**Kick-off: overhead shell-spinner combat robot, 30 lb class, open frame**

Our events team is entering the 30 lb class with a robot whose outer shell spins over a driven base. They first need the running frame, to practise driving and tune the weapon. The armour skin comes later and is not part of this job. The bare frame will not be used to fight.

We build one a year. The maker is a small sheet-metal shop with one fitter and no budget for dedicated tooling. Material and bought parts should stay under €900.

**Size and mass**
- At most 520 mm across and 210 mm high, at any setting.
- The finished robot may weigh 13.6 kg. The frame may take 8 kg of that.
- The skin is 3.18 mm steel plate. Provide places to locate it and screw it on.

**Performance**
- Shell speed at least 750 rpm, reached within 5 s. The bare frame must not swing round under the reaction.
- Driving speed at least 0.25 m/s at the full class weight.
- A hit may load the shell's drive with 950 N, straight down.

**Power**
- The team's 14.8 V, 1,300 mAh packs, 73 x 35 x 31 mm, 155 g. A bout lasts three minutes.
- The pack must come out without taking the shell off.

**Arena and rules**
- Indoor steel floor with grit and raised plate joints. Keep 3 mm clear underneath.
- Outside the arena the shell is locked mechanically against the weapon motor's full torque. The lock must stay in if the robot is turned over.
- Whoever switches the robot on or off keeps the hand at least 200 mm from anything that spins.

---

**What the brief asks of the layout**

The shell must turn fast, and a hit must not wreck its drive. The base must fit under it, stay low and resist the weapon's reaction. With one robot a year and €900, the structure should be flat plate in two stock thicknesses, 3.18 and 6.35 mm.

**Carrying and turning the shell**

| Choice | Alternative | Why it loses |
|---|---|---|
| One taper roller bearing that slides on a fixed shaft; the shell's rim rests on three rolling contacts | Two fixed bearings at the hub | 950 N at 126 mm radius is 120 N m. Bearings 40 mm apart would each see 3 kN, and nothing could yield |
| The motor's own can rolls on a rubber-faced track | Toothed belt to the hub | It would come off when a hit lifts the shell |
| The same | Ring gear | A costly one-off part, and its teeth pass every hit to the motor |
| Two driven wheels and a rear ball | Four driven wheels | Two more geared motors add 0.44 kg and take the room of pack and board |

A 42 mm outrunner lies radially under the track, and two ball bearings carry the rear at 150 and 210 degrees. The middle of the can's contact is at radius 125.6 mm, so the ratio is 125.6 / 21 = 6.0. At 350 rpm/V and 14.8 V, the shell turns at 5,180 / 6 = about 865 rpm unloaded. At the controller's 53 A limit the motor gives 1.45 N m, or 8.7 N m at the shell before losses.

**Grip is set by a spring**

A spring on the shaft presses the shell down. Its rate is 9.2 N/mm. Wound 60 mm long and fitted at 50.8, it gives 85 N, enough for spin tests. Four turns of the nut (3.63 mm each) raise that to 219 N. With 31 N of shell weight, and 46% of the total on the motor, the can carries 115 N. Passing 8.7 N m then needs friction of 8.7 / (115 x 0.126) = 0.60. I count on 0.68, a thin margin. Grit may lower it, so it must be measured; two more turns of the nut are in hand, each at the cost of 3.6 mm of lift. At this setting the shell can still lift 8 mm to the spring's least working length, and 12 until it is solid.

**When the shell drops back**

The contact is 36.4 mm ahead of the motor's mounting face, so 950 N makes 34.6 N m. A 60 x 3.18 mm upright alone would see 34,600 / 101 = 342 MPa, above the 235 of mild steel. Two gussets therefore run back to a ring that doubles the floor round the shaft. Even where a slot leaves them 28 mm deep, they see only 34,600 / 831 = 42 MPa.

The track is 36 mm wide between the braces' notches, and spans 120 mm from brace to brace. Built in at both, a track of 3.18 mm would see 950 x 120 / 8 / 61 = 234 MPa. That is at yield, and more if the ends give, so a hit could leave a local set. The track is therefore 6.35 mm thick, which brings 234 / 4 = 59 MPa, and 95 at the joints, where the weld is 5 deep; both double if the ends give freely. The second 3.2 mm costs 0.8 kg, and leaves 0.1 of the frame's allowance. It hangs downward, in long hooks on the braces, which would otherwise lose half their depth over it.

**Shell frame**

Six braces hook over the track and slope down to 18 mm above the floor. Each has two tabs for the skin's top and two T-slots with 10-24 nuts for its skirts. A six-fingered top plate joins the braces to the bearing housing. With the nut at its tightest I estimate 170 MPa in the fingers. At half the thickness it would be four times that, so they are 6.35 mm S355.

**Driving without being swung round**

Geared steppers give 0.12 x 5 x 0.9 = 0.54 N m a wheel and hold at standstill. At 120 rpm a 50.8 mm wheel runs at 0.32 m/s. I estimate the shell's inertia at 0.045 kg m². A 4 s ramp would need 0.045 x 91 / 4 = 1.0 N m of reaction, which is all that I count on from the wheels. The ramp therefore takes 5 s: 0.045 x 91 / 5 = 0.8 N m, and 750 rpm comes after 5 x 750 / 865 = 4.3 s. Full motor torque would turn the base, so the controller must have a soft start.

**Switching and locking**

The fixed shaft leaves the spin axis free. A screw switch sits in the shaft's head, and a 350 mm key reaches it through the bore.

For the lock, a bought 8 mm detent pin passes through the housing into a post at radius 36 mm, where 8.7 N m is 240 N. Counted as solid, the pin sees 240 x 19.7 / 50.3 = 94 MPa at the post's mouth. The post's 8.5 mm spigot sees about 240 x 61.6 / 60.3 = 245 MPa at its shoulder, so the post is S355. The pin's sprung ball catches under a ledge in the post, which keeps it in upside down while the spring holds the shell. Backed off by 2.5 turns, the nut would leave the spring slack, and the shell's 31 N would hang on that ball. A cap on the shaft's end, held by two M5 screws, therefore stops the nut where the spring is 50.8 mm long and still gives 85 N.

**Wiring under the track**

The pack lies in a box at the rear left. A sheathed plug, a 60 A fuse and the switch feed a 90 A controller and the control board. Ties through the floor hold the steppers' leads, the plug's socket, the fuse, the receiver and the controller, and no wire crosses the spinning joint.

**Pieces and how they are made**

| Pieces | Material | Process, and what it asks |
|---|---|---|
| Baseplate, reinforcing ring, uprights, gussets, braces, track | Mild steel S235 | Laser cut; pegs, tabs and notches locate them, so few jigs are needed |
| Stepper mounts | Mild steel S235 | Laser cut, bent; reliefs beside the bends |
| Top plate | S355 | Laser cut, tapped, reamed |
| Three housing plates | Mild steel S235 | Laser cut, then bored for the bearing cup |
| Shaft bolt, lock post | S355, weldable | Turned, with the switch's niche milled in the shaft and two M5 holes tapped in its end; a shoulder stands each square |
| Nut stop | Mild steel S235 | Turned; a cap with three drilled holes |
| Wheels | Acetal | Turned; cupped over the gearbox |
| Roller sleeves | Brass | Turned |
| Pack box | PA12 | Printed; the loose powder is tipped out through the open side |
| Track facing | NBR, 3 mm | Cut as one ring, cemented on |
| Spring | Spring steel | Coiled |
| Control board | FR4 | Etched and populated |

Motors, bearings, ball transfer, switch, lock pin, the other electronics and fasteners are bought.

**Assembly and service**

1. Weld ring, shaft and post to the baseplate, and fit the switch.
2. Screw down the motor bracket from below and bond in the ball transfer. Screw down the roller stands and wheel drives, then fit the electronics.
3. Grind a V, 5 mm deep, into the top of the track's three joints, which lie midway between braces and must carry the full bending. Weld the shell frame on a flat plate, cement on the facing, add the housing and balance it.
4. Lower the shell over the shaft; add cone, washer, spring, washer, nut and the nut's stop; put in the lock pin.
5. Slide the pack in last. Two screws and the plug free it again, and it comes out between two braces.

**Against the brief**

| Target | Verdict |
|---|---|
| 520 mm across | Met: 465 |
| 210 mm high | Met: 197, over the screws of the nut's stop |
| Frame 8 kg, finished robot 13.6 kg | To be tested: 7.9 estimated, which leaves 5.7 for the skin. Anything over 8 must be cut out of the baseplate |
| Skin fixings | Met: 12 tabs and 12 screw points |
| 750 rpm | To be tested: 865 unloaded, before drag |
| 5 s, no swinging round | To be tested: 5 s ramp, with 750 rpm after 4.3 s |
| 0.25 m/s | Met: 0.32, where the wheels still push with 31 N, 23% of the full weight of 133 N |
| 950 N drop | Not met yet: the bracket and the track have margin, but the motor's own 5 mm shaft would see about 950 x 11.6 / 12.3 = 900 MPa at the can's end cap. It needs a thicker shaft, or a bearing beyond the can. The floor, the top plate's fingers and the motor's bearings must be worked out before release. The load falls 67 mm ahead of the wheels, so the nose will dip |
| Three-minute bout | To be tested: allows a mean of 26 A; at 53 A the pack lasts 88 s. If the mean proves higher, the controller's limit must come down |
| Pack out with the shell on | Met on the open frame; the skirts will close this way out, so the one before the pack must unscrew by itself |
| 3 mm floor clearance | Met: 3.4 under the ball transfer's rim |
| Lock | Met on the open frame: it holds 8.7 N m, and upside down the spring gives at least 85 N against the bare shell's 31. The skin may add 5.7 x 9.81 = 56 N, which makes 87, so it will need the stop lower |
| Hand 200 mm away | Met: about 240 with the shell fully lifted |
| €900 | Not costed: steel and bought parts must be priced before any are ordered; served by flat plate, stock thicknesses and the can used as drive roller |

Trade-offs I accept, save two that are marked open:
- A straight can on a flat ring rubs, because the track speed varies by about 12% either way along the contact. The facing will wear.
- Open: the roller stands are not rated for the whole 950 N. Their share when the shell falls tilted has to be calculated.
- Open: the skin will add inertia, so the soft start must then be lengthened. Beyond 5.8 s it misses the brief's 5 s, so I have to ask the team whether that limit holds with the skin on.
- The pack has no protection board. The fuse guards against a short, and the electronics stop the motors when it is flat.
- The bare braces would bend in a hit.

The model that follows has neither the removable skirt nor the lower nut stop; both can wait for the skin. Nor has it the stronger support for the motor's can, which it needs before it takes a hit.

design.py (build123d, millimetres) builds the pieces and their assembly, and ends with product, the parts list, where each made piece names the folder of its shop programs. Its other words: bodies: what moves as one, the first standing still; joins: how the copies of a body hold; joints: a tree, each at 0 in the pose drawn; holds_by: the pair that keeps a setting, or hand, or load; loose: taken away before the rest moves; stops: copies that meet at the end of a range; couples: gears, screws, belts and cables; rolls: how it runs on the floor; springs: their two ends; cables: drawn only; order: each copy with the way it comes from, and how far; show: about six seconds of the product at work; along: threaded on before the wire is fixed; in_place: wound, tied or threaded where it sits; yearly: how many are made in a year; spec: the ratings, loads, sizes and flows of such a product; lead: screwed in along its way; drives: what moves each axis; tools: tool points with their payload. Part 1 of 2:

FILE: design.py
"""Overhead shell-spinner combat robot, 30 lb class, as an open frame: it drives and spins, but has none of the skin (full top plate, skirts, striker posts) that it needs to fight."""
import math

from build123d import *


# Plate. Heights named _Z count from the deck, the baseplate's top; +x is the front.
THIN, THICK = 3.18, 6.35  # 1/8 and 1/4 in
PLAY, CLOSE_PLAY = 0.3, 0.1  # of a peg, tab or nut in its cut slot; at each face that centres the shell
LEAD_IN, EDGE_BREAK = 0.4, 0.3

# Baseplate
BASE_AF = 273
NOTCH_ROOT, NOTCH_ANGLE = 30, 30  # the notch under the weapon motor
WHEEL_SLOT_L, WHEEL_SLOT_W = 58, 31
RING_D = 87

# 10-24 UNC screws and their square nuts, in T-slots
UNC10_D, UNC10_PITCH, UNC10_CLEAR, UNC10_KEY = 4.83, 1.06, 5.2, 3.18
SQUARE_NUT_W, SQUARE_NUT_H = 9.53, 3.18
FLAT_HEAD_D, FLAT_HEAD_H, SKIRT_SCREW_L, UPRIGHT_SCREW_L = 9.8, 2.9, 9.53, 12.7
SINK_D, SINK_SLOPE = 9, (FLAT_HEAD_D - UNC10_D) / 2 / FLAT_HEAD_H  # 82 deg countersinks under the baseplate
HEAD_PROUD = (FLAT_HEAD_D - SINK_D) / 2 / SINK_SLOPE  # the heads stay 4 above the floor
M5_NUT_AF, LOCKNUT_H, JAM_NUT_H = 8, 5, 2.5
M5_SCREW_L, M3_SCREW_L, M3_CLEAR, M3_SINK_D = 25, 8, 3.4, 6.72
PEG_W, PEG_H = 5, 3

# Shaft bolt, 1-1/8-7 UNC-2A x 6.5 in, standing on its head. Turned from weldable hexagon bar, for its shoulder, the cone's seat and the bore
SHAFT_D, SHAFT_L, SHAFT_PITCH, THREAD_L = 28.52, 165.1, 3.63, 70
THREAD_DEPTH, THREAD_ROOT, RELIEF_D, RELIEF_W = 2, 0.8, 24.2, 5.5  # the thread runs out in a relief
HEAD_AF, HEAD_H, HEAD_FILLET = 42.86, 19, 1.5  # 1-11/16 in bar
THREAD_START = HEAD_H + SHAFT_L - THREAD_L + RELIEF_W / 2  # above the bolt's foot
SPIGOT_D, SPIGOT_H, WELD_PREP = 36, 2 * THIN, 1.5  # goes through ring and baseplate; the shoulder stands square on the ring

# Main switch, in a niche of the bolt's head. A 4 mm T-handle key, 350 long, works it down the still bolt, with the hand 250 above all that spins
KEY_GUIDE_D, KEY_MOUTH_D, KEY_BORE_D, KEY_BORE_L = 5, 6.5, 11, 128
SWITCH_L, SWITCH_W, SWITCH_H, SWITCH_HOLES, SWITCH_MOUNT_L = 26, 14, 8, (8, 15.5), 10
SWITCH_KEY, SWITCH_SCREW_D, SWITCH_PITCH, SWITCH_TURNS, LUG_D, LUG_END = 4, 8, 1, 2, 5, 27
NICHE_W, NICHE_H, NICHE_BACK, NICHE_CORNER = SWITCH_W + 1, SPIGOT_H + SWITCH_H + 0.5, 9, 4.2

# Weapon lock: a ring pin through the bearing housing into a post on the base. It holds the drive's 8.7 N m with 242 N, and is drawn before the switch is closed
LOCK_R, LOCK_TURN, LOCK_HOLE_D, LOCK_LOBE_D = 36, 100, 8.5, 18
PIN_D, PIN_GRIP, PIN_TIP, PIN_COLLAR_D, PIN_COLLAR_T = 8, 50, 8.5, 12, 2.5
PIN_TAB_H, PIN_TAB_T, PIN_EYE_D, PIN_EYE_Z, PIN_RING_D, PIN_WIRE = 9, 4, 2.8, 8.6, 25, 1.8
POST_D, POST_TOP_Z, POST_HEAD_H, POST_STEM_D = 14, 46, 22, 10  # the switch slides in past the stem
POST_BORE, POST_BORE_L, POST_MOUTH_D = PIN_D + 0.2, 20, 10  # for an 8 mm detent pin
CHAMBER_D, CHAMBER_L, BALL_SPARE = 10, 11, 0.6  # the pin's ball springs out in this chamber, just under its ledge

# Track and braces
SHELL_TURN = 28  # where the first brace stands
BRACES, SEGMENTS = 6, 3
TRACK_OD, TRACK_ID, TRACK_Z = 296, 216, 55.23  # 1/4 in thick: 59 MPa when the shell falls on the can
TRACK_NOTCH = 2  # in both rims, for each brace: it sets their spacing
FACING_OD, FACING_ID, FACING_T = 284, 222, 3
CONTACT_Z = TRACK_Z - FACING_T
BRACE_Z, ELBOW_R = 68, 155
BRACE_NOSE_R, NOSE_STEP = 75, THICK - THIN  # the nose is stepped down to take a finger of the top plate
LEG_L, LEG_SLOPE, LEG_W = 97, 36.5, 12.3
LEG_JOG_AT, LEG_JOG_L, LEG_JOG = 35, 5, 1.1
TOE_L, TOE_STEP, HEEL_L = 14.5, 3.2, 11.2
BELLY_RADII = (83, 95)
TAB_RADII, TAB_W, TAB_H = (103, 128), 4.8, 3.6  # tabs and T-slots take the skin of the closed shell
SKIRT_SCREWS_AT, SKIRT_NUT_DEPTH = (31, 65), 2.5  # along the leg, and under its edge; with no skirt to clamp, each screw is set against the floor of its slot

TOP_Z = BRACE_Z - NOSE_STEP  # 1/4 in S355: 110 MPa at full speed, 170 with the nut at its tightest
TOP_HUB_D, TOP_HOLE_D, TOP_LOBE_W, TOP_FILLET = 70, 40, 11.5, 2.5
FINGER_R, FINGER_ROOT_R, FINGER_ROOT_W = 97, 30, 17  # the six tips centre it between the braces' steps
FORK_W, FORK_L = 14, 10  # two opposite fingers straddle their braces, and clock it
DOWEL_D, DOWEL_L, DOWEL_R = 4, 12, 36  # two dowels centre the housing on it
DOWEL_PRESS_D, DOWEL_SLIP_D = DOWEL_D - 0.02, DOWEL_D + 0.02
DOWEL_SLOT_L, DOWEL_SLOT_W = 5, DOWEL_D + 0.05  # the second dowel stands in a radial slot, which takes up the scatter of their distance

# Main bearing 15590/15520, and its housing of three plates
BEARING_BORE, CUP_OD, CUP_W, BEARING_T = 28.58, 57.15, 13.5, 17.46
CUP_ID, CUP_ANGLE, CONE_ANGLE, TAPER_ROLLERS = 45, 13, 9.5, 18
HOUSING_AF, HOUSING_PCD, HOUSING_SCREWS, M5_CLEAR = 88.9, 88.9, 6, 5.5
SEAT_DEPTH, SEAT_HOLE_D = 1.5, 48
CUP_PRESS_D, CUP_SLIP_D = CUP_OD - 0.06, CUP_OD + 0.05  # the middle plate grips the cup; the other two centre on it
HOUSING_TURN = SHELL_TURN - 180 / BRACES
DOWEL_TURN = SHELL_TURN - HOUSING_TURN  # the dowels' line, from a corner of the housing
HOUSING_Z = TOP_Z + THICK
HOUSING_TOP_Z = HOUSING_Z + 2 * THICK + THIN
CUP_Z = HOUSING_Z + THICK - SEAT_DEPTH
LEDGE_Z = HOUSING_TOP_Z - PIN_GRIP + BALL_SPARE  # in the lock post

# Tensioner
WASHER_OD, WASHER_ID, WASHER_T = 57.2, 29.4, 6
SPRING_OD, SPRING_WIRE, SPRING_COILS, SPRING_FITTED = 37.1, 3.43, 4, 50.8
SPRING_FREE = 60
NUT_AF, NUT_H, COLLAR_H, NUT_TURN = 46, 15.5, 2, 20
NUT_BORE, NUT_ROOT = 24.8, 0.6  # 1-1/8-7 UNC-2B
LOWER_WASHER_Z = CUP_Z + BEARING_T
SPRING_Z = LOWER_WASHER_Z + WASHER_T
UPPER_WASHER_Z = SPRING_Z + SPRING_FITTED
NUT_Z = UPPER_WASHER_Z + WASHER_T
FLOAT = 23  # a hit lifts the shell until the spring is at its least working length, 4 short of solid
NUT_TURNS = (-6, 0)  # from about that length, 286 N, to the stop, 85 N
FIGHT_TURNS = -4  # 219 N; 12 of float are left, less than the cup is deep
STOP_Z = NUT_Z + COLLAR_H + NUT_H  # a cap on the shaft's end keeps the nut from rising, so that the spring is never slack
STOP_DEPTH = HEAD_H + SHAFT_L - THIN - STOP_Z
STOP_D, STOP_WEB, STOP_SCREW_R, STOP_TAP_L = 34, 3, 7.7, 24

# Weapon motor, outrunner 4250: its can is the friction roller
MOTOR_D, MOTOR_L, CAN_L, CAN_WALL, END_CAP_T = 42, 51, 33, 1.5, 3
MOTOR_NOSE_D, MOTOR_NOSE_L, MOTOR_SHAFT_D, MOTOR_SHAFT_L = 12, 7, 5, 22
MOTOR_PCD, MOTOR_THREAD_L = 25, 6
STATOR_D, STATOR_L, STATOR_TEETH, MAGNETS, PHASE_PITCH = 34, 24, 12, 14, 4.5
MOTOR_X = 89.2
MOTOR_Z = CONTACT_Z - MOTOR_D / 2
MOTOR_UPRIGHT_W, MOTOR_UPRIGHT_TOP, MOTOR_UPRIGHT_H, MOTOR_UPRIGHT_FOOT = 60, 42, 53, 2
MOTOR_PEG_Y = 22
GUSSET_Y, GUSSET_H, GUSSET_TOP, GUSSET_TAB = 15.5, 50, 5, 8  # two gussets take the shell's fall on the can back to the reinforcing ring
GUSSET_TAIL_X, GUSSET_TAIL_H, GUSSET_STEP_X = 25, 16, 44
GUSSET_SLOTS = ((33.5, THIN, 2.6), (62, 0, 3.4))  # x, height of the foot, and of the nut above it

# Support rollers
ROLLER_ANGLES = (150, 210)
ROLLER_OD, ROLLER_BORE, ROLLER_W, ROLLER_RACE_D = 17.46, 6.35, 6.35, 9.6
ROLLER_Z = CONTACT_Z - ROLLER_OD / 2
ROLLER_UPRIGHT_R, ROLLER_UPRIGHT_W, ROLLER_CROWN = 127.5, 32, 5.5
ROLLER_NUT_Z, ROLLER_SLOT_H, ROLLER_PEG_AT = 4.8, 11.5, 12
SLEEVE_D, SLEEVE_L, SLEEVE_BORE, SLEEVE_COLLAR_D, SLEEVE_COLLAR_T, SLEEVE_CHAMFER = 6.32, 6.1, 5.1, 9, 1, 0.3
ROLLER_R = ROLLER_UPRIGHT_R - SLEEVE_COLLAR_T - ROLLER_W  # the bearing's inner face

# Wheel drives, alike on both sides
AXLE_X = 59
STEPPER_W, STEPPER_L, STEPPER_CORNER, STEPPER_FACE_Y = 35.2, 28, 2.7, 69.5  # NEMA 14
GEARBOX_D, GEARBOX_L, AXLE_D, AXLE_L, AXLE_FLAT = 28, 19, 6, 15, 0.5
STEPPER_LEAD_AT, STEPPER_LEAD_Z, STEPPER_HOLES, STEPPER_THREAD_L = 10, 15, 26, 6  # NEMA 14 face: four M3 on a 26 square
MOUNT_W, MOUNT_SIDE_H, MOUNT_FOOT_W, MOUNT_FOOT_L, MOUNT_BEND_R = 63, 12, 11, 16.5, THIN
MOUNT_SCREW_AT, MOUNT_SCREW_BACK = (MOUNT_W - MOUNT_FOOT_W) / 2, 9
AXLE_Z = STEPPER_W / 2
WHEEL_D, WHEEL_W, WHEEL_Y, TREAD_T = 50.8, 19, 62, 1
CUP_BORE, CUP_DEPTH, HUB_D, HUB_L, SET_SCREW_D, SET_SCREW_L = 30, 12.5, 26, 8, 4, 10
CHANNEL_W, CHANNEL_DEPTH = 13, 1  # knurled; the tape's first turns lie in it, so that it neither slips nor walks off
SET_SCREW_AT = WHEEL_W + HUB_L / 2
DRIVE_UPRIGHT_Y, DRIVE_UPRIGHT_W, DRIVE_UPRIGHT_TOP, DRIVE_UPRIGHT_H = 88, 85, 57, 38.4
DRIVE_SCREW_AT, DRIVE_NUT_Z, DRIVE_SLOT_H, DRIVE_PEG_AT = 29.5, 3.4, 10.5, 38
DECK_Z = WHEEL_D / 2 - AXLE_Z  # above the floor

# Rear ball transfer
BALL_X, BALL_D, BALL_CUP_D, BALL_CUP_H, BALL_RIM_D, BALL_RIM_T = -126, 15.88, 24, 14, 30, 1.2
BALL_Z = BALL_D / 2 - DECK_Z

# Electrics. Pack, plug and fuse lie in the bay, at the rear left corner; _R is measured outward there, and _SIDE across
BAY_TURN = 120
PACK_L, PACK_W, PACK_H, PACK_R, PAD_T = 73, 35, 31, 113, 2
BOX_WALL, BOX_EAR_R, BOX_EAR_W, BOX_EAR_L, BOX_EAR_H = 3, 106, 15, 13, 10  # a box shuts the pack in, 16 under the facing
BOX_L, BOX_W, BOX_H = PACK_L + 2 * (PLAY + BOX_WALL), PACK_W + 2 * (PLAY + BOX_WALL), PACK_H + PAD_T + BOX_WALL
BOX_SCREW_SIDE = (BOX_L + BOX_EAR_L) / 2
OUTLET_R, OUTLET_Z, OUTLET_W, OUTLET_H = 107, 20, 18, 16  # the pack's leads and its balance socket
POLE_PITCH, PLUG_W, PLUG_T, PLUG_NOSE_H, POLE_D = 7.2, 15.6, 8, 7.5, 3.5  # XT60
PLUG_GRIP_H, SOCKET_H, SHEATH_H, WAIST = 14, 18, 6, 0.5  # with the sheaths over their solder cups
PLUG_R, SOCKET_SIDE = 72, 10
PLUS, MINUS = PLUG_R - POLE_PITCH / 2, PLUG_R + POLE_PITCH / 2
FUSE_L, FUSE_W, FUSE_H, FUSE_SIDE = 41, 12, 8, -16  # MIDI
TIE_X, TIE_Y, TIE_W, TIE_T, TIE_HEAD, TIE_WEB, TIE_ROOM = 22, 56, 2.5, 1, 4.5, 4, 2
RECEIVER_L, RECEIVER_W, RECEIVER_H, RECEIVER_X, RECEIVER_Y = 30, 19, 9, -119, -29
ESC_L, ESC_W, ESC_H, ESC_X, ESC_Y, ESC_LEAD_Z, ESC_TIES = 48, 27, 13, 49, 115, 5, 28
BOARD_L, BOARD_W, BOARD_T, BOARD_CORNER, BOARD_X, BOARD_Y, BOARD_HOLES, SPACER_H = 60, 60, 1.6, 2, -76, -7, (52, 52), 3
BOARD_SOCKETS = {"supply": (12, 0), "right": (-11, 0), "left": (13, 1), "throttle": (-1, 1)}  # place along the edge; 1: left edge, 0: front edge
RECEIVER_SOCKET, SUPPLY_PITCH, SUPPLY_NOSE = (-25.5, -15), 5, 6  # an upright socket; the XT30's poles, and how far its plug goes in

LOW = (Align.CENTER, Align.CENTER, Align.MIN)
HIGH = (Align.CENTER, Align.CENTER, Align.MAX)
FOOT = (Align.CENTER, Align.MIN)


def t_slot(nut_depth, depth):
    """The outline of the slot for a 10-24 screw and its square nut, from the edge at y = 0 toward +y."""
    with BuildSketch() as slot:
        Rectangle(UNC10_CLEAR, depth, align=FOOT)
        with Locations((0, nut_depth)):
            Rectangle(SQUARE_NUT_W + PLAY, SQUARE_NUT_H + PLAY, align=FOOT)
    return slot.sketch


def on_leg(along, inward):
    """A point on a brace's sloping leg: from the elbow along its upper edge, and inward from that edge."""
    slope = math.radians(LEG_SLOPE)
    return ELBOW_R + along * math.cos(slope) - inward * math.sin(slope), -along * math.sin(slope) - inward * math.cos(slope)


def board_holes():
    return [(sx * BOARD_HOLES[0] / 2, sy * BOARD_HOLES[1] / 2) for sx in (-1, 1) for sy in (-1, 1)]


def motor_holes():
    half = MOTOR_PCD / 2 * math.cos(math.radians(45))
    return [(sx * half, sy * half) for sx in (-1, 1) for sy in (-1, 1)]


def stepper_holes():
    return [(sx * STEPPER_HOLES / 2, sy * STEPPER_HOLES / 2) for sx in (-1, 1) for sy in (-1, 1)]


def polar(radius, angle):
    return radius * math.cos(math.radians(angle)), radius * math.sin(math.radians(angle))


def plan_view(places):
    return [(place.position.X, place.position.Y) for place in places]


def thread_groove(floor, width, mouth):
    """One turn of a 60 deg groove at the shaft's pitch: its floor has this radius and width, and it opens toward the radius mouth."""
    flare = width / 2 + abs(mouth - floor) * math.tan(math.radians(30))
    with BuildPart() as groove:
        with BuildLine():
            turn = Helix(SHAFT_PITCH, SHAFT_PITCH, floor)
        with BuildSketch(Plane.XZ):
            Polygon((floor, -width / 2), (mouth, -flare), (mouth, flare), (floor, width / 2), align=None)
        sweep(path=turn, is_frenet=True)
    return groove.part


def niche(shrunk=0):
    """The switch's niche in plan, open toward +x."""
    with BuildSketch() as outline:
        with Locations((shrunk - NICHE_BACK, 0)):
            RectangleRounded(HEAD_AF, NICHE_W - 2 * shrunk, NICHE_CORNER - shrunk, align=(Align.MIN, Align.CENTER))
    return outline.sketch


def shaft_openings():
    """Alike in ring and baseplate: the seat of the bolt's spigot, with a tongue that clocks it and carries the switch, and the lock post's hole"""
    tongue = niche(PLAY / 2)
    with BuildSketch() as openings:
        Circle((SPIGOT_D + PLAY) / 2)
        add(tongue, rotation=BAY_TURN, mode=Mode.SUBTRACT)
        with Locations(polar(LOCK_R, LOCK_TURN)):
            Circle((LOCK_HOLE_D + PLAY) / 2)
        with Locations(*plan_view(switch_holes)):
            Circle(M3_CLEAR / 2)
    return openings.sketch


# ---- Base

def make_baseplate():
    corner = BASE_AF / math.sqrt(3)
    flare = NOTCH_ROOT / 2 + (corner - MOTOR_X) * math.tan(math.radians(NOTCH_ANGLE))
    openings = shaft_openings()
    with BuildPart() as plate:
        with BuildSketch():
            RegularPolygon(BASE_AF / 2, 6, major_radius=False)
            Polygon((MOTOR_X, -NOTCH_ROOT / 2), (corner, -flare), (corner, flare), (MOTOR_X, NOTCH_ROOT / 2), align=None, mode=Mode.SUBTRACT)
            add(openings, mode=Mode.SUBTRACT)
            with Locations((BALL_X, 0)):
                Circle(BALL_CUP_D / 2 + PLAY / 2, mode=Mode.SUBTRACT)
            with Locations((AXLE_X, 0)):
                with GridLocations(0, 2 * WHEEL_Y - WHEEL_W, 1, 2):
                    Rectangle(WHEEL_SLOT_L, WHEEL_SLOT_W, mode=Mode.SUBTRACT)
                with GridLocations(2 * DRIVE_PEG_AT, 2 * DRIVE_UPRIGHT_Y + THIN, 2, 2):
                    Rectangle(PEG_W + PLAY, THIN + PLAY, mode=Mode.SUBTRACT)
            for span, _, places in ties.values():
                with Locations(*places), GridLocations(span + THIN, 0, 2, 1):
                    Rectangle(THIN, THIN, mode=Mode.SUBTRACT)  # for the cable ties
            with Locations((MOTOR_X - THIN / 2, MOTOR_PEG_Y), (MOTOR_X - THIN / 2, -MOTOR_PEG_Y)):
                Rectangle(THIN + PLAY, PEG_W + PLAY, mode=Mode.SUBTRACT)
            with Locations(*[Rot(0, 0, angle) * Pos(ROLLER_UPRIGHT_R + THICK / 2, 0) for angle in ROLLER_ANGLES]), GridLocations(0, 2 * ROLLER_PEG_AT, 1, 2):
                Rectangle(THICK + PLAY, PEG_W + PLAY, mode=Mode.SUBTRACT)
            with Locations(*plan_view(deck_holes)):
                Circle(UNC10_CLEAR / 2, mode=Mode.SUBTRACT)
        extrude(amount=THIN)
        chamfer([edge for face in plate.faces().filter_by(Axis.Z) for edge in face.outer_wire().edges()], EDGE_BREAK)  # the robot is carried by this rim
        with Locations(*plan_view(deck_holes)):
            Cone(SINK_D / 2, UNC10_CLEAR / 2, (SINK_D - UNC10_CLEAR) / 2 / SINK_SLOPE, align=LOW, mode=Mode.SUBTRACT)
        with Locations(*plan_view(switch_holes)):
            Cone(M3_SINK_D / 2, M3_CLEAR / 2, (M3_SINK_D - M3_CLEAR) / 2, align=LOW, mode=Mode.SUBTRACT)
        with Locations(*[(BOARD_X + x, BOARD_Y + y, THIN) for x, y in board_holes()]):
            Hole(3 / 2)  # M3, for the control board
    return plate.part


def make_reinforcing_ring():
    openings = shaft_openings()
    with BuildPart() as ring:
        with BuildSketch():
            Circle(RING_D / 2)
            add(openings, mode=Mode.SUBTRACT)
            with Locations((GUSSET_SLOTS[0][0], 0)), GridLocations(0, 2 * GUSSET_Y, 1, 2):
                Circle(UNC10_CLEAR / 2, mode=Mode.SUBTRACT)
        extrude(amount=THIN)
    return ring.part


def make_shaft_bolt():
    """z = 0 is the baseplate's underside; the niche opens through the flat at +x."""
    tip, room, groove = HEAD_H + SHAFT_L, niche(), thread_groove(SHAFT_D / 2 - THREAD_DEPTH, THREAD_ROOT, SHAFT_D / 2 + 0.3)
    with BuildPart() as bolt:
        with BuildSketch(Plane.XY.offset(SPIGOT_H)):
            RegularPolygon(HEAD_AF / 2, 6, major_radius=False, rotation=30)
        extrude(amount=HEAD_H - SPIGOT_H)
        Cylinder(SPIGOT_D / 2, SPIGOT_H, align=LOW)
        Cylinder(SHAFT_D / 2, tip, align=LOW)
        rims = bolt.edges().filter_by(GeomType.CIRCLE).sort_by(Axis.Z)
        fillet(rims[-2], HEAD_FILLET)
        chamfer(bolt.edges().sort_by(Axis.Z)[0], WELD_PREP)
        chamfer(bolt.edges().sort_by(Axis.Z)[-1], (SHAFT_D - RELIEF_D) / 2)
        with BuildSketch(Plane.XZ):
            with Locations((RELIEF_D / 2, tip - THREAD_L)):
                Rectangle(RELIEF_W, RELIEF_W, align=(Align.MIN, Align.MIN))
        revolve(axis=Axis.Z, mode=Mode.SUBTRACT)
        with Locations((0, 0, tip)):
            CounterSinkHole(KEY_GUIDE_D / 2, KEY_MOUTH_D / 2, counter_sink_angle=60)
        with Locations((STOP_SCREW_R, 0, tip), (-STOP_SCREW_R, 0, tip)):
            Hole(5 / 2, STOP_TAP_L)  # M5, for the nut's stop
        Cylinder(KEY_BORE_D / 2, KEY_BORE_L, align=LOW, mode=Mode.SUBTRACT)
        with Locations((0, 0, KEY_BORE_L)):  # the drill's point leads into the guide
            Cone(KEY_BORE_D / 2, 0, KEY_BORE_D / 2 / math.tan(math.radians(70)), align=LOW, mode=Mode.SUBTRACT)
        extrude(room, amount=NICHE_H, mode=Mode.SUBTRACT)
        for k in range(math.ceil((tip - THREAD_START) / SHAFT_PITCH)):
            with Locations((0, 0, THREAD_START + k * SHAFT_PITCH)):
                add(groove, mode=Mode.SUBTRACT)
    return bolt.part


def make_lock_post():
    """z = 0 is the deck. The spigot goes through ring and baseplate, and the shoulder stands on the ring."""
    neck, taper = POST_TOP_Z - POST_HEAD_H, (POST_D - POST_STEM_D) / 2
    with BuildPart() as post:
        with BuildSketch(Plane.XZ):
            Polygon((0, -THIN), (LOCK_HOLE_D / 2, -THIN), (LOCK_HOLE_D / 2, THIN), (POST_STEM_D / 2, THIN), (POST_STEM_D / 2, neck - taper),
                    (POST_D / 2, neck), (POST_D / 2, POST_TOP_Z), (0, POST_TOP_Z), align=None)
        revolve(axis=Axis.Z)
        chamfer(post.edges().sort_by(Axis.Z)[0], WELD_PREP)
        chamfer(post.edges().sort_by(Axis.Z)[-1], EDGE_BREAK)
        with Locations((0, 0, POST_TOP_Z)):
            CounterSinkHole(POST_BORE / 2, POST_MOUTH_D / 2, POST_BORE_L, counter_sink_angle=90)
        with Locations((0, 0, POST_TOP_Z - POST_BORE_L)):  # the drill's point
            Cone(0, POST_BORE / 2, POST_BORE / 2 / math.tan(math.radians(70)), align=HIGH, mode=Mode.SUBTRACT)
        with Locations((0, 0, LEDGE_Z)):
            Cylinder(CHAMBER_D / 2, CHAMBER_L, align=HIGH, mode=Mode.SUBTRACT)
    return post.part


def make_nut_stop():
    """A cap on the shaft's end; the preload nut stops under its rim, at z = 0. The switch's key passes through the middle."""
    with BuildPart() as stop:
        Cylinder(STOP_D / 2, STOP_DEPTH + STOP_WEB, align=LOW)
        Cylinder(WASHER_ID / 2, STOP_DEPTH, align=LOW, mode=Mode.SUBTRACT)
        Hole(KEY_MOUTH_D / 2)
        with Locations((STOP_SCREW_R, 0), (-STOP_SCREW_R, 0)):
            Hole(M5_CLEAR / 2)
    return stop.part


def make_motor_upright():
    half, top = MOTOR_UPRIGHT_W / 2, MOTOR_UPRIGHT_TOP / 2
    with BuildPart() as upright:
        with BuildSketch() as outline:
            Polygon((-half, 0), (half, 0), (half, MOTOR_UPRIGHT_FOOT), (top, MOTOR_UPRIGHT_H), (-top, MOTOR_UPRIGHT_H), (-half, MOTOR_UPRIGHT_FOOT), align=None)
            fillet(outline.vertices().group_by(Axis.Y)[-1], THIN)
            with Locations((MOTOR_PEG_Y, -PEG_H), (-MOTOR_PEG_Y, -PEG_H)):
                Rectangle(PEG_W, PEG_H, align=FOOT)
            with Locations((0, MOTOR_Z)):
                Circle(MOTOR_NOSE_D / 2 + PLAY / 2, mode=Mode.SUBTRACT)  # pilot for the motor's nose
                with Locations(*motor_holes()):
                    Circle(M3_CLEAR / 2, mode=Mode.SUBTRACT)
                with GridLocations(2 * GUSSET_Y, 0, 2, 1):
                    Rectangle(THIN + PLAY, GUSSET_TAB + PLAY, mode=Mode.SUBTRACT)  # for the gussets' tabs
        extrude(amount=THIN)
    return upright.part


def make_motor_gusset():
    """x is the distance from the shaft; y = 0 is the deck. The tail steps up on to the reinforcing ring."""
    back = MOTOR_X - THIN
    slots = [Pos(x, foot) * t_slot(nut, DRIVE_SLOT_H - foot) for x, foot, nut in GUSSET_SLOTS]
    with BuildPart() as gusset:
        with BuildSketch():
            Polygon((GUSSET_TAIL_X, THIN), (GUSSET_STEP_X, THIN), (GUSSET_STEP_X + THIN, 0), (back, 0), (back, GUSSET_H), (back - GUSSET_TOP, GUSSET_H), (GUSSET_TAIL_X, GUSSET_TAIL_H), align=None)
            with Locations((back, MOTOR_Z)):
                Rectangle(PEG_H, GUSSET_TAB, align=(Align.MIN, Align.CENTER))
            add(slots, mode=Mode.SUBTRACT)
        extrude(amount=THIN)
    return gusset.part


def stepper_mount_face():
    """The mount's upright part, down to where its feet bend off; y = 0 is the deck."""
    half, bend = MOUNT_W / 2, THIN + MOUNT_BEND_R
    inner = half - MOUNT_FOOT_W - THIN
    with BuildSketch() as face:
        Polygon((-inner, PLAY), (inner, PLAY), (inner, bend), (half, bend), (half, MOUNT_SIDE_H), (STEPPER_W / 2, STEPPER_W),
                (-STEPPER_W / 2, STEPPER_W), (-half, MOUNT_SIDE_H), (-half, bend), (-inner, bend), align=None)
        with Locations((0, bend)), GridLocations(2 * inner + THIN, 0, 2, 1):
            SlotOverall(2 * THIN, THIN, rotation=90, mode=Mode.SUBTRACT)  # bend reliefs
        with Locations((0, AXLE_Z)):
            Circle(GEARBOX_D / 2 + PLAY, mode=Mode.SUBTRACT)
            with Locations(*stepper_holes()):
                Circle(M3_CLEAR / 2, mode=Mode.SUBTRACT)
    return face.sketch


def make_stepper_mount():
    """The stepper's face lies on z = 0; two tapped feet bend back along its flanks."""
    face, bend = stepper_mount_face(), THIN + MOUNT_BEND_R
    with BuildPart() as mount:
        extrude(face, amount=THIN, dir=(0, 0, 1))
        for side in (-1, 1):
            with BuildSketch(Plane.YZ.offset(side * MOUNT_SCREW_AT)):
                with Locations((bend, -MOUNT_BEND_R)):
                    Circle(bend)
                    Circle(MOUNT_BEND_R, mode=Mode.SUBTRACT)
                    Rectangle(bend, bend, align=(Align.MAX, Align.MIN), mode=Mode.INTERSECT)
                with Locations((0, -MOUNT_FOOT_L)):
                    Rectangle(THIN, MOUNT_FOOT_L - MOUNT_BEND_R, align=(Align.MIN, Align.MIN))
            extrude(amount=MOUNT_FOOT_W / 2, both=True)
            with Locations(Pos(side * MOUNT_SCREW_AT, 0, -MOUNT_SCREW_BACK) * Rot(-90, 0, 0)):
                Cylinder(UNC10_D / 2, THIN, align=LOW, mode=Mode.SUBTRACT)  # 10-24 UNC
    return mount.part


def make_drive_upright():
    slot = t_slot(DRIVE_NUT_Z, DRIVE_SLOT_H)
    half, top = DRIVE_UPRIGHT_W / 2, DRIVE_UPRIGHT_TOP / 2
    with BuildPart() as upright:
        with BuildSketch():
            Polygon((-half, 0), (half, 0), (top, DRIVE_UPRIGHT_H), (-top, DRIVE_UPRIGHT_H), align=None)
            Rectangle(STEPPER_W + PLAY, STEPPER_W + PLAY / 2, align=FOOT, mode=Mode.SUBTRACT)  # straddles a NEMA 14 frame
            with Locations((DRIVE_PEG_AT, -PEG_H), (-DRIVE_PEG_AT, -PEG_H)):
                Rectangle(PEG_W, PEG_H, align=FOOT)
            with GridLocations(2 * DRIVE_SCREW_AT, 0, 2, 1):
                add(slot, mode=Mode.SUBTRACT)
        extrude(amount=THIN)
    return upright.part


def make_roller_upright():
    slot = t_slot(ROLLER_NUT_Z, ROLLER_SLOT_H)
    half = ROLLER_UPRIGHT_W / 2
    with BuildPart() as upright:
        with BuildSketch():
            with BuildLine():
                Polyline((-half, ROLLER_Z), (-half, 0), (half, 0), (half, ROLLER_Z))
                ThreePointArc((half, ROLLER_Z), (0, ROLLER_Z + ROLLER_CROWN), (-half, ROLLER_Z))
            make_face()
            with Locations((ROLLER_PEG_AT, -PEG_H), (-ROLLER_PEG_AT, -PEG_H)):
                Rectangle(PEG_W, PEG_H, align=FOOT)
            add(slot, mode=Mode.SUBTRACT)
        extrude(amount=THICK)
        with Locations((0, ROLLER_Z, THICK)):
            Hole(SLEEVE_BORE / 2)  # close on the M5 screw: it sets the roller's height
    return upright.part


def make_roller_sleeve():
    """Fills the 1/4 in bore of a roller round its M5 screw; the collar bears on the inner ring only."""
    with BuildPart() as sleeve:
        Cylinder(SLEEVE_COLLAR_D / 2, SLEEVE_COLLAR_T, align=LOW)
        Cylinder(SLEEVE_D / 2, SLEEVE_COLLAR_T + SLEEVE_L, align=LOW)
        chamfer(sleeve.edges().sort_by(Axis.Z)[-1], SLEEVE_CHAMFER)
        Hole(SLEEVE_BORE / 2)
    return sleeve.part


def make_wheel():
    """Cupped, so that it overhangs the gearbox; the outer face lies on z = 0."""
    with BuildPart() as wheel:
        Cylinder(WHEEL_D / 2 - TREAD_T, WHEEL_W, align=LOW)
        Cylinder(HUB_D / 2, WHEEL_W + HUB_L, align=LOW)
        Cylinder(CUP_BORE / 2, CUP_DEPTH, align=LOW, mode=Mode.SUBTRACT)
        Hole(AXLE_D / 2)
        rims = wheel.edges().filter_by(GeomType.CIRCLE).group_by(Axis.Z)
        chamfer([rims[0].sort_by(SortBy.RADIUS)[0], rims[1].sort_by(SortBy.RADIUS)[0], rims[-1].sort_by(SortBy.RADIUS)[-1]], LEAD_IN)
        with BuildSketch(Plane.XZ), Locations((WHEEL_D / 2 - TREAD_T, WHEEL_W / 2)):
            Rectangle(2 * CHANNEL_DEPTH, CHANNEL_W)
        revolve(axis=Axis.Z, mode=Mode.SUBTRACT)
        with Locations(Pos(0, 0, SET_SCREW_AT) * Rot(-90, 0, 0)):
            Cylinder(SET_SCREW_D / 2, HUB_D, align=LOW, mode=Mode.SUBTRACT)  # M4
    return wheel.part


def make_pack_box():
    """Open below: the pack's foam pad lies on the deck, and presses it against the roof. With its two screws out it slides from under the track, pack and all."""
    ear = BOX_EAR_R - PACK_R
    with BuildPart() as box:
        with BuildSketch():
            RectangleRounded(BOX_W, BOX_L, BOX_WALL)
        extrude(amount=BOX_H)
        fillet(box.edges().group_by(Axis.Z)[-1], BOX_WALL - 1)
        with BuildSketch(), Locations((ear, 0)):
            RectangleRounded(BOX_EAR_W, BOX_L + 2 * BOX_EAR_L, BOX_WALL)
        extrude(amount=BOX_EAR_H)
        Box(BOX_W - 2 * BOX_WALL, BOX_L - 2 * BOX_WALL, BOX_H - BOX_WALL, align=LOW, mode=Mode.SUBTRACT)
        with Locations((OUTLET_R - PACK_R, BOX_L / 2, OUTLET_Z)):
            Box(OUTLET_W, 3 * BOX_WALL, OUTLET_H, mode=Mode.SUBTRACT)  # the plug passes through
        for side in (-1, 1):
            with Locations((ear, side * BOX_SCREW_SIDE)):
                Cylinder(UNC10_CLEAR / 2, BOX_EAR_H, align=LOW, mode=Mode.SUBTRACT)
                with Locations((0, side * BOX_WALL / 2, DRIVE_NUT_Z)):
                    Box(SQUARE_NUT_W + PLAY, SQUARE_NUT_W + PLAY + BOX_WALL, SQUARE_NUT_H + PLAY, align=LOW, mode=Mode.SUBTRACT)
    return box.part


# ---- Shell

def make_brace():
    """x is the radius; the top edge lies on y = 0."""
    slot = t_slot(SKIRT_NUT_DEPTH, SKIRT_SCREW_L - THIN)
    under, over = TRACK_Z - BRACE_Z, TRACK_Z + THICK - BRACE_Z
    inner, outer = TRACK_ID / 2 + TRACK_NOTCH - CLOSE_PLAY, TRACK_OD / 2 - TRACK_NOTCH + CLOSE_PLAY
    toe_r, toe_y = on_leg(LEG_L, 0)
    with BuildPart() as brace:
        with BuildSketch() as outline:
            Polygon((BRACE_NOSE_R, -NOSE_STEP), (BELLY_RADII[0], over), (BELLY_RADII[1], over), (TRACK_ID / 2, under),
                    (inner, under), (inner, over), (outer, over), (outer, under), (TRACK_OD / 2, under),
                    on_leg(LEG_JOG_AT, LEG_W), on_leg(LEG_JOG_AT + LEG_JOG_L, LEG_W - LEG_JOG), (toe_r - TOE_L - HEEL_L, toe_y + TOE_STEP),
                    (toe_r - TOE_L, toe_y + TOE_STEP), (toe_r - TOE_L, toe_y), (toe_r, toe_y), (ELBOW_R, 0),
                    (FINGER_R + CLOSE_PLAY, 0), (FINGER_R + CLOSE_PLAY, -NOSE_STEP), align=None)
            ends = outline.vertices().sort_by(Axis.X)
            fillet([ends[0], ends[-1]], 0.3)
            with Locations(*[(r, 0) for r in TAB_RADII]):
                Rectangle(TAB_W, TAB_H, align=FOOT)
            with Locations(*[Pos(*on_leg(along, 0)) * Rot(0, 0, 180 - LEG_SLOPE) for along in SKIRT_SCREWS_AT]):
                add(slot, mode=Mode.SUBTRACT)
        extrude(amount=THICK)
    return brace.part


def make_track_segment():
    half = 180 / SEGMENTS
    with BuildPart() as segment:
        with BuildSketch(Plane.XZ.rotated((0, 0, -half))):
            with Locations((TRACK_ID / 2, 0)):
                Rectangle((TRACK_OD - TRACK_ID) / 2, THICK, align=(Align.MIN, Align.MIN))
        revolve(axis=Axis.Z, revolution_arc=2 * half)
        with Locations(*[Rot(0, 0, side * 180 / BRACES) * Pos(d / 2, 0) for side in (-1, 1) for d in (TRACK_ID, TRACK_OD)]):
            Box(2 * TRACK_NOTCH, THICK + 2 * CLOSE_PLAY, THICK, align=LOW, mode=Mode.SUBTRACT)
    return segment.part


def make_track_facing():
    with BuildPart() as facing:
        with BuildSketch():
            Circle(FACING_OD / 2)
            Circle(FACING_ID / 2, mode=Mode.SUBTRACT)
        extrude(amount=FACING_T)
    return facing.part


def make_top_plate():
    """A finger laps the nose of each brace, the first along +x; a lobe takes each housing screw."""
    with BuildPart() as plate:
        with BuildSketch() as outline:
            Circle(TOP_HUB_D / 2)
            with PolarLocations(0, BRACES):
                Polygon((FINGER_ROOT_R, -FINGER_ROOT_W / 2), (BELLY_RADII[0], -THICK / 2), (FINGER_R, -THICK / 2),
                        (FINGER_R, THICK / 2), (BELLY_RADII[0], THICK / 2), (FINGER_ROOT_R, FINGER_ROOT_W / 2), align=None)
            with PolarLocations(HOUSING_PCD / 2 - TOP_LOBE_W / 2, HOUSING_SCREWS, 180 / BRACES):
                SlotCenterToCenter(TOP_LOBE_W, TOP_LOBE_W)
            fillet(outline.vertices().sort_by_distance((0, 0, 0))[:4 * BRACES], TOP_FILLET)
            with PolarLocations(FINGER_R, 2):
                RectangleRounded(FORK_L, FORK_W, 1)
                Rectangle(FORK_L, THICK + 2 * CLOSE_PLAY, align=(Align.MIN, Align.CENTER), mode=Mode.SUBTRACT)
            with Locations(polar(LOCK_R, LOCK_TURN - SHELL_TURN)):
                Circle(LOCK_LOBE_D / 2)
                Circle(LOCK_HOLE_D / 2, mode=Mode.SUBTRACT)
            Circle(TOP_HOLE_D / 2, mode=Mode.SUBTRACT)
        extrude(amount=THICK)
        with PolarLocations(DOWEL_R, 2):
            Hole(DOWEL_PRESS_D / 2)
        with PolarLocations(HOUSING_PCD / 2, HOUSING_SCREWS, 180 / BRACES):
            Hole(5 / 2)  # M5
    return plate.part


def housing_plate(thickness, seat_d, seat_depth, dowelled=False):
    """A hexagonal plate whose seat takes the cup of a 15520 taper roller bearing."""
    with BuildPart() as plate:
        with BuildSketch():
            RegularPolygon(HOUSING_AF / 2, 6, major_radius=False)
            Circle(SEAT_HOLE_D / 2, mode=Mode.SUBTRACT)
        extrude(amount=thickness)
        with Locations((0, 0, thickness)):
            Hole(seat_d / 2, seat_depth)
        chamfer(plate.edges().filter_by(GeomType.CIRCLE).sort_by(Axis.Z)[-1], LEAD_IN)
        with PolarLocations(HOUSING_PCD / 2, HOUSING_SCREWS):
            Hole(M5_CLEAR / 2)
        with Locations(polar(LOCK_R, LOCK_TURN - HOUSING_TURN)):
            Hole(LOCK_HOLE_D / 2)
        if dowelled:
            with Locations(polar(DOWEL_R, DOWEL_TURN)):
                Hole(DOWEL_SLIP_D / 2)
            with BuildSketch(), Locations(polar(-DOWEL_R, DOWEL_TURN)):
                SlotOverall(DOWEL_SLOT_L, DOWEL_SLOT_W, rotation=DOWEL_TURN)
            extrude(amount=thickness, mode=Mode.SUBTRACT)
    return plate.part


def make_housing_seat():
    return housing_plate(THICK, CUP_SLIP_D, SEAT_DEPTH, dowelled=True)


def make_housing_middle():
    return housing_plate(THICK, CUP_PRESS_D, THICK)


def make_housing_cap():
    return housing_plate(THIN, CUP_SLIP_D, THIN)


def make_spring():
    with BuildPart() as spring:
        Cylinder(SPRING_OD / 2, SPRING_FITTED, align=LOW)
        Hole(SPRING_OD / 2 - SPRING_WIRE)
    return spring.part


def make_control_board():
    with BuildPart() as board:
        with BuildSketch():
            RectangleRounded(BOARD_L, BOARD_W, BOARD_CORNER)
            with Locations(*board_holes()):
                Circle(3.2 / 2, mode=Mode.SUBTRACT)
        extrude(amount=BOARD_T)
    return board.part


# ---- Bought: tensioner, lock and bearings

def make_preload_nut():
    corner, top, groove = NUT_AF / math.sqrt(3), COLLAR_H + NUT_H, thread_groove(SHAFT_D / 2 + 0.1, NUT_ROOT, NUT_BORE / 2 - 0.2)
    mesh = (THREAD_START - THIN - NUT_Z + SHAFT_PITCH * (NUT_TURN - BAY_TURN + 180) / 360) % SHAFT_PITCH  # where the bolt's ridge passes +x
    with BuildPart() as nut:
        with BuildSketch():
            RegularPolygon(NUT_AF / 2, 6, major_radius=False)
        extrude(amount=top)
        with BuildSketch(Plane.XZ):
            Polygon((NUT_AF / 2 - 0.2, top), (corner + 1, top - (corner + 1.2 - NUT_AF / 2) * math.tan(math.radians(30))), (corner + 1, top), align=None)
        revolve(axis=Axis.Z, mode=Mode.SUBTRACT)
        Cylinder(corner + 0.1, COLLAR_H, align=LOW)
        Hole(NUT_BORE / 2)
        for k in range(-2, math.ceil(top / SHAFT_PITCH)):
            with Locations((0, 0, mesh + k * SHAFT_PITCH)):
                add(groove, mode=Mode.SUBTRACT)
    return nut.part


def make_thick_washer():
    with BuildPart() as washer:
        Cylinder(WASHER_OD / 2, WASHER_T, align=LOW)
        Hole(WASHER_ID / 2)
    return washer.part


def make_lock_pin():
    """The collar's underside lies on z = 0; the sprung ball near the tip is drawn pressed in"""
    with BuildPart() as pin:
        Cylinder(PIN_D / 2, PIN_COLLAR_T + PIN_TAB_H, align=LOW)
        Box(PIN_TAB_T, PIN_D, PIN_COLLAR_T + PIN_TAB_H, align=LOW, mode=Mode.INTERSECT)
        with Locations(Pos(0, 0, PIN_EYE_Z) * Rot(0, 90, 0)):
            Hole(PIN_EYE_D / 2)
        Cylinder(PIN_COLLAR_D / 2, PIN_COLLAR_T, align=LOW)
        Cylinder(PIN_D / 2, PIN_GRIP + PIN_TIP, align=HIGH)
        chamfer(pin.edges().sort_by(Axis.Z)[0], 1.2)
    return pin.part


def make_lock_ring():
    radius = (PIN_RING_D - PIN_WIRE) / 2
    with BuildPart() as ring:
        with Locations(Pos(0, 0, PIN_EYE_Z + radius) * Rot(90, 0, 0)):
            Torus(radius, PIN_WIRE / 2)
    return ring.part


def make_main_bearing_cup():
    with BuildPart() as cup:
        Cylinder(CUP_OD / 2, CUP_W, align=LOW)
        fillet(cup.edges().sort_by(Axis.Z)[0], 0.5)
        Cone(CUP_ID / 2 + 0.02, CUP_ID / 2 + 0.02 + CUP_W * math.tan(math.radians(CUP_ANGLE)), CUP_W, align=LOW, mode=Mode.SUBTRACT)
    return cup.part


def make_main_bearing_cone():
    """Inner ring, rollers and cage; z = 0 is the cup's back."""
    apex = CUP_ID / 2 / math.tan(math.radians(CUP_ANGLE))
    lean, taper = (CUP_ANGLE + CONE_ANGLE) / 2, math.tan(math.radians(CUP_ANGLE - CONE_ANGLE) / 2)
    low, high, rib = 2.5, 14, 2
    race = lambda z: (apex + z) * math.tan(math.radians(CONE_ANGLE)) + 0.05
    cage = lambda z: (apex + z) * math.tan(math.radians(lean)) + 1
    start = (apex + low + 0.8) / math.cos(math.radians(lean))
    long = high - low - 1.6
    with BuildPart() as cone:
        with BuildSketch(Plane.XZ):
            Polygon((BEARING_BORE / 2, 0.8), (race(low) + rib / 2, 0.8), (race(low) + rib / 2, low), (race(low), low), (race(high), high), (race(high) + rib, high), (race(high) + rib, BEARING_T), (BEARING_BORE / 2, BEARING_T), align=None)
            Polygon((cage(low), low), (cage(low) + 0.9, low), (cage(high + 1) + 0.9, high + 1), (cage(high + 1), high + 1), align=None)
        revolve(axis=Axis.Z)
        with PolarLocations(0, TAPER_ROLLERS), Locations(Pos(0, 0, -apex) * Rot(0, lean, 0) * Pos(0, 0, start)):
            Cone(start * taper, (start + long) * taper, long, align=LOW)
    return cone.part


def make_roller_inner_ring():
    with BuildPart() as ring:
        Cylinder(ROLLER_RACE_D / 2, ROLLER_W, align=LOW)
        Hole(ROLLER_BORE / 2)
    return ring.part


def make_roller_outer_ring():
    with BuildPart() as ring:
        Cylinder(ROLLER_OD / 2, ROLLER_W, align=LOW)
        chamfer(ring.edges().filter_by(GeomType.CIRCLE), 0.3)
        with Locations((0, 0, 0), (0, 0, ROLLER_W)):
            Cylinder(ROLLER_OD / 2 - 1.5, 0.8, mode=Mode.SUBTRACT)  # the shields lie below the faces
        Hole(ROLLER_RACE_D / 2 + 0.03)
    return ring.part


def make_ball_housing():
    """z = 0 is the deck."""
    with BuildPart() as housing:
        with Locations((0, 0, -THIN)):
            Cylinder(BALL_CUP_D / 2, BALL_CUP_H, align=LOW)
            fillet(housing.edges().sort_by(Axis.Z)[-1], 4)
            Cylinder(BALL_RIM_D / 2, BALL_RIM_T, align=HIGH)
        with Locations((0, 0, BALL_Z)):
            Sphere(BALL_D / 2 + 0.05, mode=Mode.SUBTRACT)
    return housing.part


def make_ball():
    with BuildPart() as ball:
        Sphere(BALL_D / 2)
    return ball.part


# ---- Bought: motors. The mounting face lies on z = 0

def make_weapon_motor_base():
    length = MOTOR_L - CAN_L - 0.5
    with BuildPart() as base:
        Cylinder(MOTOR_D / 2, length, align=LOW)
        with Locations((0, 0, MOTOR_THREAD_L + 1.5)):
            Cylinder(MOTOR_D / 2 - 2, length, align=LOW, mode=Mode.SUBTRACT)
        with Locations((0, 0, -MOTOR_NOSE_L)):
            Cylinder(MOTOR_NOSE_D / 2, MOTOR_NOSE_L + MOTOR_L - END_CAP_T - 1, align=LOW)  # nose and bearing tube
        chamfer(base.edges().sort_by(Axis.Z)[0], 1)
        with Locations(*[Pos(0, 0, length / 2 + k * PHASE_PITCH) * Rot(0, 90, 0) * Pos(0, 0, MOTOR_D / 2 - 1) for k in (-1, 0, 1)]):
            Cylinder(2, 4, align=LOW)  # phase leads
        Hole(MOTOR_SHAFT_D / 2 + 0.02)
        with Locations(*motor_holes()):
            Cylinder(3 / 2, MOTOR_THREAD_L, align=LOW, mode=Mode.SUBTRACT)
    return base.part


def make_weapon_motor_windings():
    with BuildPart() as windings:
        with BuildSketch(Plane.XY.offset(MOTOR_L - END_CAP_T - 3 - STATOR_L)):
            Circle(STATOR_D / 2)
            Circle(MOTOR_NOSE_D / 2, mode=Mode.SUBTRACT)
            with PolarLocations(STATOR_D / 2, STATOR_TEETH):
                Rectangle(STATOR_D / 2, 1.2, mode=Mode.SUBTRACT)
        extrude(amount=STATOR_L)
    return windings.part


def make_weapon_motor_can():
    inner = MOTOR_D / 2 - CAN_WALL
    with BuildPart() as can:
        with Locations((0, 0, MOTOR_L - CAN_L)):
            Cylinder(MOTOR_D / 2, CAN_L - 0.5, align=LOW)
        Hole(inner)
        with BuildSketch(Plane.XY.offset(MOTOR_L - END_CAP_T - 3 - STATOR_L)):
            with PolarLocations(inner - 0.9, MAGNETS):
                Rectangle(2.2, 6)
        extrude(amount=STATOR_L)
    return can.part


def make_weapon_motor_end_cap():
    """The bell's end, with the shaft that runs back through the base."""
    with BuildPart() as cap:
        with Locations((0, 0, MOTOR_L)):
            Cylinder(MOTOR_D / 2, 0.5, align=HIGH)
            Cylinder(MOTOR_D / 2 - CAN_WALL, END_CAP_T, align=HIGH)
            Cylinder(MOTOR_SHAFT_D / 2, MOTOR_L + MOTOR_NOSE_L + MOTOR_SHAFT_L, align=HIGH)
    return cap.part


def make_stepper():
    """The motor lies under z = 0 and its gearbox above."""
    with BuildPart() as stepper:
        Box(STEPPER_W, STEPPER_W, STEPPER_L, align=HIGH)
        chamfer(stepper.edges().filter_by(Axis.Z), STEPPER_CORNER)
        Cylinder(GEARBOX_D / 2, GEARBOX_L, align=LOW)
        with Locations((0, 0, GEARBOX_L)):
            Hole(AXLE_D / 2 + 0.02, 10)
            Hole(GEARBOX_D / 2 - 4, 0.3)
        with Locations((0, 0, 4)):
            Cylinder(GEARBOX_D / 2 - 3, 5, align=LOW, mode=Mode.SUBTRACT)  # room of the planet carrier
        with Locations(*stepper_holes()):
            Cylinder(3 / 2, STEPPER_THREAD_L, align=HIGH, mode=Mode.SUBTRACT)
    return stepper.part


def make_stepper_output():
    with BuildPart() as output:
        with Locations((0, 0, 4.1)):
            Cylinder(GEARBOX_D / 2 - 3.2, 4.8, align=LOW)
            Cylinder(AXLE_D / 2, GEARBOX_L + AXLE_L - 4.1, align=LOW)
        chamfer(output.edges().sort_by(Axis.Z)[-1], LEAD_IN)
        with Locations((0, AXLE_D - AXLE_FLAT, GEARBOX_L + 3)):
            Box(AXLE_D, AXLE_D, AXLE_L, align=LOW, mode=Mode.SUBTRACT)
    return output.part


def make_tread():
    with BuildPart() as tread:
        Cylinder(WHEEL_D / 2, WHEEL_W, align=LOW)
        Hole(WHEEL_D / 2 - TREAD_T)
        with BuildSketch(Plane.XZ), Locations((WHEEL_D / 2 - TREAD_T, WHEEL_W / 2)):
            Rectangle(CHANNEL_DEPTH, CHANNEL_W, align=(Align.MAX, Align.CENTER))
        revolve(axis=Axis.Z)
    return tread.part


# ---- Bought: electrics. Each stands on z = 0

def make_battery():
    with BuildPart() as pack:
        Box(PACK_W, PACK_L, PACK_H, align=LOW)
        fillet(pack.edges().filter_by(Axis.Y), 3)
        with Locations((OUTLET_R - PACK_R, PACK_L / 2, OUTLET_Z + OUTLET_H / 4 - PAD_T)):
            Box(12.5, 12, 4, mode=Mode.SUBTRACT)  # JST-XH balance socket
    return pack.part


def make_battery_pad():
    with BuildPart() as pad:
        Box(PACK_W, PACK_L, PAD_T, align=LOW)
    return pad.part


def make_fuse():
    with BuildPart() as fuse:
        Box(FUSE_W, FUSE_L, FUSE_H, align=LOW)
        fillet(fuse.edges().filter_by(Axis.Y).group_by(Axis.Z)[-1], 3)
    return fuse.part


def plug_outline(grown):
    """The XT60's keyed section: two corners are cut off at the minus pole."""
    with BuildSketch() as outline:
        Rectangle(PLUG_W + 2 * grown, PLUG_T + 2 * grown)
        chamfer(outline.vertices().group_by(Axis.X)[0], 2.5 + 0.6 * grown)
    return outline.sketch

def make_main_socket():
    """The leads leave its sheath at z = 0."""
    outside, waist, inside = plug_outline(0), plug_outline(-WAIST), plug_outline(-1)
    with BuildPart() as socket:
        extrude(outside, amount=SOCKET_H)
        extrude(Pos(0, 0, SHEATH_H) * (outside - waist), amount=TIE_W + PLAY, mode=Mode.SUBTRACT)  # the tie lies in this waist
        extrude(Pos(0, 0, SOCKET_H) * inside, amount=-PLUG_NOSE_H, mode=Mode.SUBTRACT)
        with GridLocations(POLE_PITCH, 0, 2, 1):
            Cylinder(POLE_D / 2, SOCKET_H - 1, align=LOW)
    return socket.part


def make_main_plug():
    outside, inside = plug_outline(0), plug_outline(-1)
    with BuildPart() as plug:
        extrude(outside, amount=PLUG_GRIP_H)
        extrude(inside, amount=-PLUG_NOSE_H)
        with GridLocations(POLE_PITCH, 0, 2, 1):
            Cylinder(POLE_D / 2, PLUG_NOSE_H, align=HIGH, mode=Mode.SUBTRACT)
    return plug.part


def make_main_switch():
    """Its screw stands on the z axis, and presses a copper bridge on to the two sleeved lugs."""
    with BuildPart() as switch:
        with BuildSketch(), Locations(((SWITCH_L - SWITCH_W) / 2, 0)):
            RectangleRounded(SWITCH_L, SWITCH_W, 2)
        extrude(amount=SWITCH_H)
        with Locations(*[Pos(LUG_END, side * POLE_PITCH / 2, SWITCH_H / 2) * Rot(0, 90, 0) for side in (-1, 1)]):
            Cylinder(LUG_D / 2, LUG_END - SWITCH_L / 2, align=HIGH)
        with Locations((0, 0, SWITCH_H)):
            Hole(SWITCH_SCREW_D / 2, SWITCH_H - 1)
        with Locations(*[(x, 0) for x in SWITCH_HOLES]):
            Cylinder(3 / 2, SWITCH_H - 3, align=LOW, mode=Mode.SUBTRACT)  # M3
    return switch.part


def make_switch_screw():
    """Drawn out, with the switch open; z = 0 is the switch's foot."""
    socket = hex_socket(SWITCH_KEY, SWITCH_H)
    with BuildPart() as screw:
        with Locations((0, 0, SWITCH_H)):
            Cylinder(SWITCH_SCREW_D / 2, SWITCH_H - 1 - SWITCH_TURNS * SWITCH_PITCH, align=HIGH)
            Cone(SWITCH_KEY / 2 - 0.5, SWITCH_SCREW_D / 2 - 0.5, 1.5, align=HIGH, mode=Mode.SUBTRACT)  # leads the key in
        extrude(socket, amount=-SWITCH_KEY, mode=Mode.SUBTRACT)
    return screw.part


def make_weapon_controller():
    with BuildPart() as controller:
        Box(ESC_L, ESC_W, ESC_H, align=LOW)
        fillet(controller.edges().filter_by(Axis.Z), 2)
        with Locations((0, 0, ESC_H)), GridLocations(0, 3, 1, 7):
            Box(ESC_L, 1.6, 4, align=HIGH, mode=Mode.SUBTRACT)  # cooling fins
    return controller.part


def make_receiver():
    with BuildPart() as receiver:
        Box(RECEIVER_L, RECEIVER_W, RECEIVER_H, align=LOW)
        fillet(receiver.edges().filter_by(Axis.Z), 2)
    return receiver.part


# ---- Bought: fasteners

def hex_socket(across_flats, top):
    with BuildSketch(Plane.XY.offset(top)) as socket:
        RegularPolygon(across_flats / 2, 6, major_radius=False)
    return socket.sketch


def cap_screw(d, length, head_d, key):
    socket = hex_socket(key, d)
    with BuildPart() as screw:
        Cylinder(head_d / 2, d, align=LOW)
        Cylinder(d / 2, length, align=HIGH)
        ends = screw.edges().filter_by(GeomType.CIRCLE).sort_by(Axis.Z)
        chamfer([ends[0], ends[-1]], d / 10)
        extrude(socket, amount=-0.55 * d, mode=Mode.SUBTRACT)
    return screw.part


def make_m5_screw():
    return cap_screw(5, M5_SCREW_L, 8.5, 4)


def make_m3_screw():
    return cap_screw(3, M3_SCREW_L, 5.5, 2.5)


def make_set_screw():
    socket = hex_socket(2, 0)
    with BuildPart() as screw:
        Cylinder(SET_SCREW_D / 2, SET_SCREW_L, align=HIGH)
        chamfer(screw.edges().sort_by(Axis.Z)[0], 0.5)
        extrude(socket, amount=-2, mode=Mode.SUBTRACT)
    return screw.part


def flat_screw(d, length, head_d, head_h, key):
    socket = hex_socket(key, 0)
    with BuildPart() as screw:
        Cylinder(d / 2, length, align=HIGH)
        chamfer(screw.edges().sort_by(Axis.Z)[0], d / 10)
        Cone(d / 2, head_d / 2, head_h, align=HIGH)
        extrude(socket, amount=-0.4 * d, mode=Mode.SUBTRACT)
    return screw.part


def make_skirt_screw():
    return flat_screw(UNC10_D, SKIRT_SCREW_L, FLAT_HEAD_D, FLAT_HEAD_H, UNC10_KEY)


def make_upright_screw():
    return flat_screw(UNC10_D, UPRIGHT_SCREW_L, FLAT_HEAD_D, FLAT_HEAD_H, UNC10_KEY)


def make_switch_mount_screw():
    return flat_screw(3, SWITCH_MOUNT_L, M3_SINK_D, (M3_SINK_D - 3) / 2, 2)


def make_dowel():
    with BuildPart() as dowel:
        Cylinder(DOWEL_D / 2, DOWEL_L, align=LOW)
        chamfer(dowel.edges().filter_by(GeomType.CIRCLE), LEAD_IN)
    return dowel.part


def make_square_nut():
    with BuildPart() as nut:
        Box(SQUARE_NUT_W, SQUARE_NUT_W, SQUARE_NUT_H, align=LOW)
        Hole(UNC10_D / 2)
    return nut.part


def make_lock_nut():
    with BuildPart() as nut:
        with BuildSketch():
            RegularPolygon(M5_NUT_AF / 2, 6, major_radius=False)
        extrude(amount=LOCKNUT_H - 1)
        Cylinder(M5_NUT_AF / 2 - 0.2, LOCKNUT_H, align=LOW)
        Hole(5 / 2)
    return nut.part


def make_jam_nut():
    with BuildPart() as nut:
        with BuildSketch():
            RegularPolygon(M5_NUT_AF / 2, 6, major_radius=False)
        extrude(amount=JAM_NUT_H)
        Hole(5 / 2)
    return nut.part


def tie_round(span, height):
    """A cable tie, drawn tight round something and the web between two slots; z = 0 is the deck."""
    with BuildPart() as tie:
        with BuildSketch(Plane.XZ):
            with Locations((0, -THIN - TIE_T)):
                RectangleRounded(span + 2 * TIE_T, THIN + height + 2 * TIE_T, TIE_T, align=FOOT)
            with Locations((0, -THIN)):
                Rectangle(span, THIN + height, align=FOOT, mode=Mode.SUBTRACT)
        extrude(amount=TIE_W / 2, both=True)
        with Locations((0, 0, height + TIE_T / 2)):
            Box(TIE_HEAD, TIE_HEAD, TIE_HEAD - TIE_T, align=LOW)
    return tie.part


def make_cable_tie():
    return tie_round(*ties["Cable tie"][:2])


def make_socket_tie():
    return tie_round(*ties["Socket tie"][:2])


def make_fuse_tie():
    return tie_round(*ties["Fuse tie"][:2])


def make_receiver_tie():
    return tie_round(*ties["Receiver tie"][:2])


def make_controller_tie():
    return tie_round(*ties["Controller tie"][:2])


def make_board_spacer():
    with BuildPart() as spacer:
        Cylinder(6 / 2, SPACER_H, align=LOW)
        Hole(3.2 / 2)
    return spacer.part


# ---- Places

deck = Pos(0, 0, DECK_Z)
bay = deck * Rot(0, 0, BAY_TURN)
shell = deck * Rot(0, 0, SHELL_TURN)
housing = deck * Rot(0, 0, HOUSING_TURN)
FLIP = Rot(180, 0, 0)
RADIAL = Rot(0, 90, 0) * Rot(0, 0, 90)  # stands a flat piece up: its y upward, its z along +x
arms = [shell * Rot(0, 0, 360 * k / BRACES) * Pos(0, 0, BRACE_Z) for k in range(BRACES)]
skirt_slots = [arm * Pos(ELBOW_R, 0, 0) * Rot(0, LEG_SLOPE, 0) * Pos(along, 0, 0) for arm in arms for along in SKIRT_SCREWS_AT]
housing_holes = [housing * Rot(0, 0, 360 * k / HOUSING_SCREWS) * Pos(HOUSING_PCD / 2, 0, 0) for k in range(HOUSING_SCREWS)]
motor = deck * Pos(MOTOR_X, 0, MOTOR_Z) * RADIAL
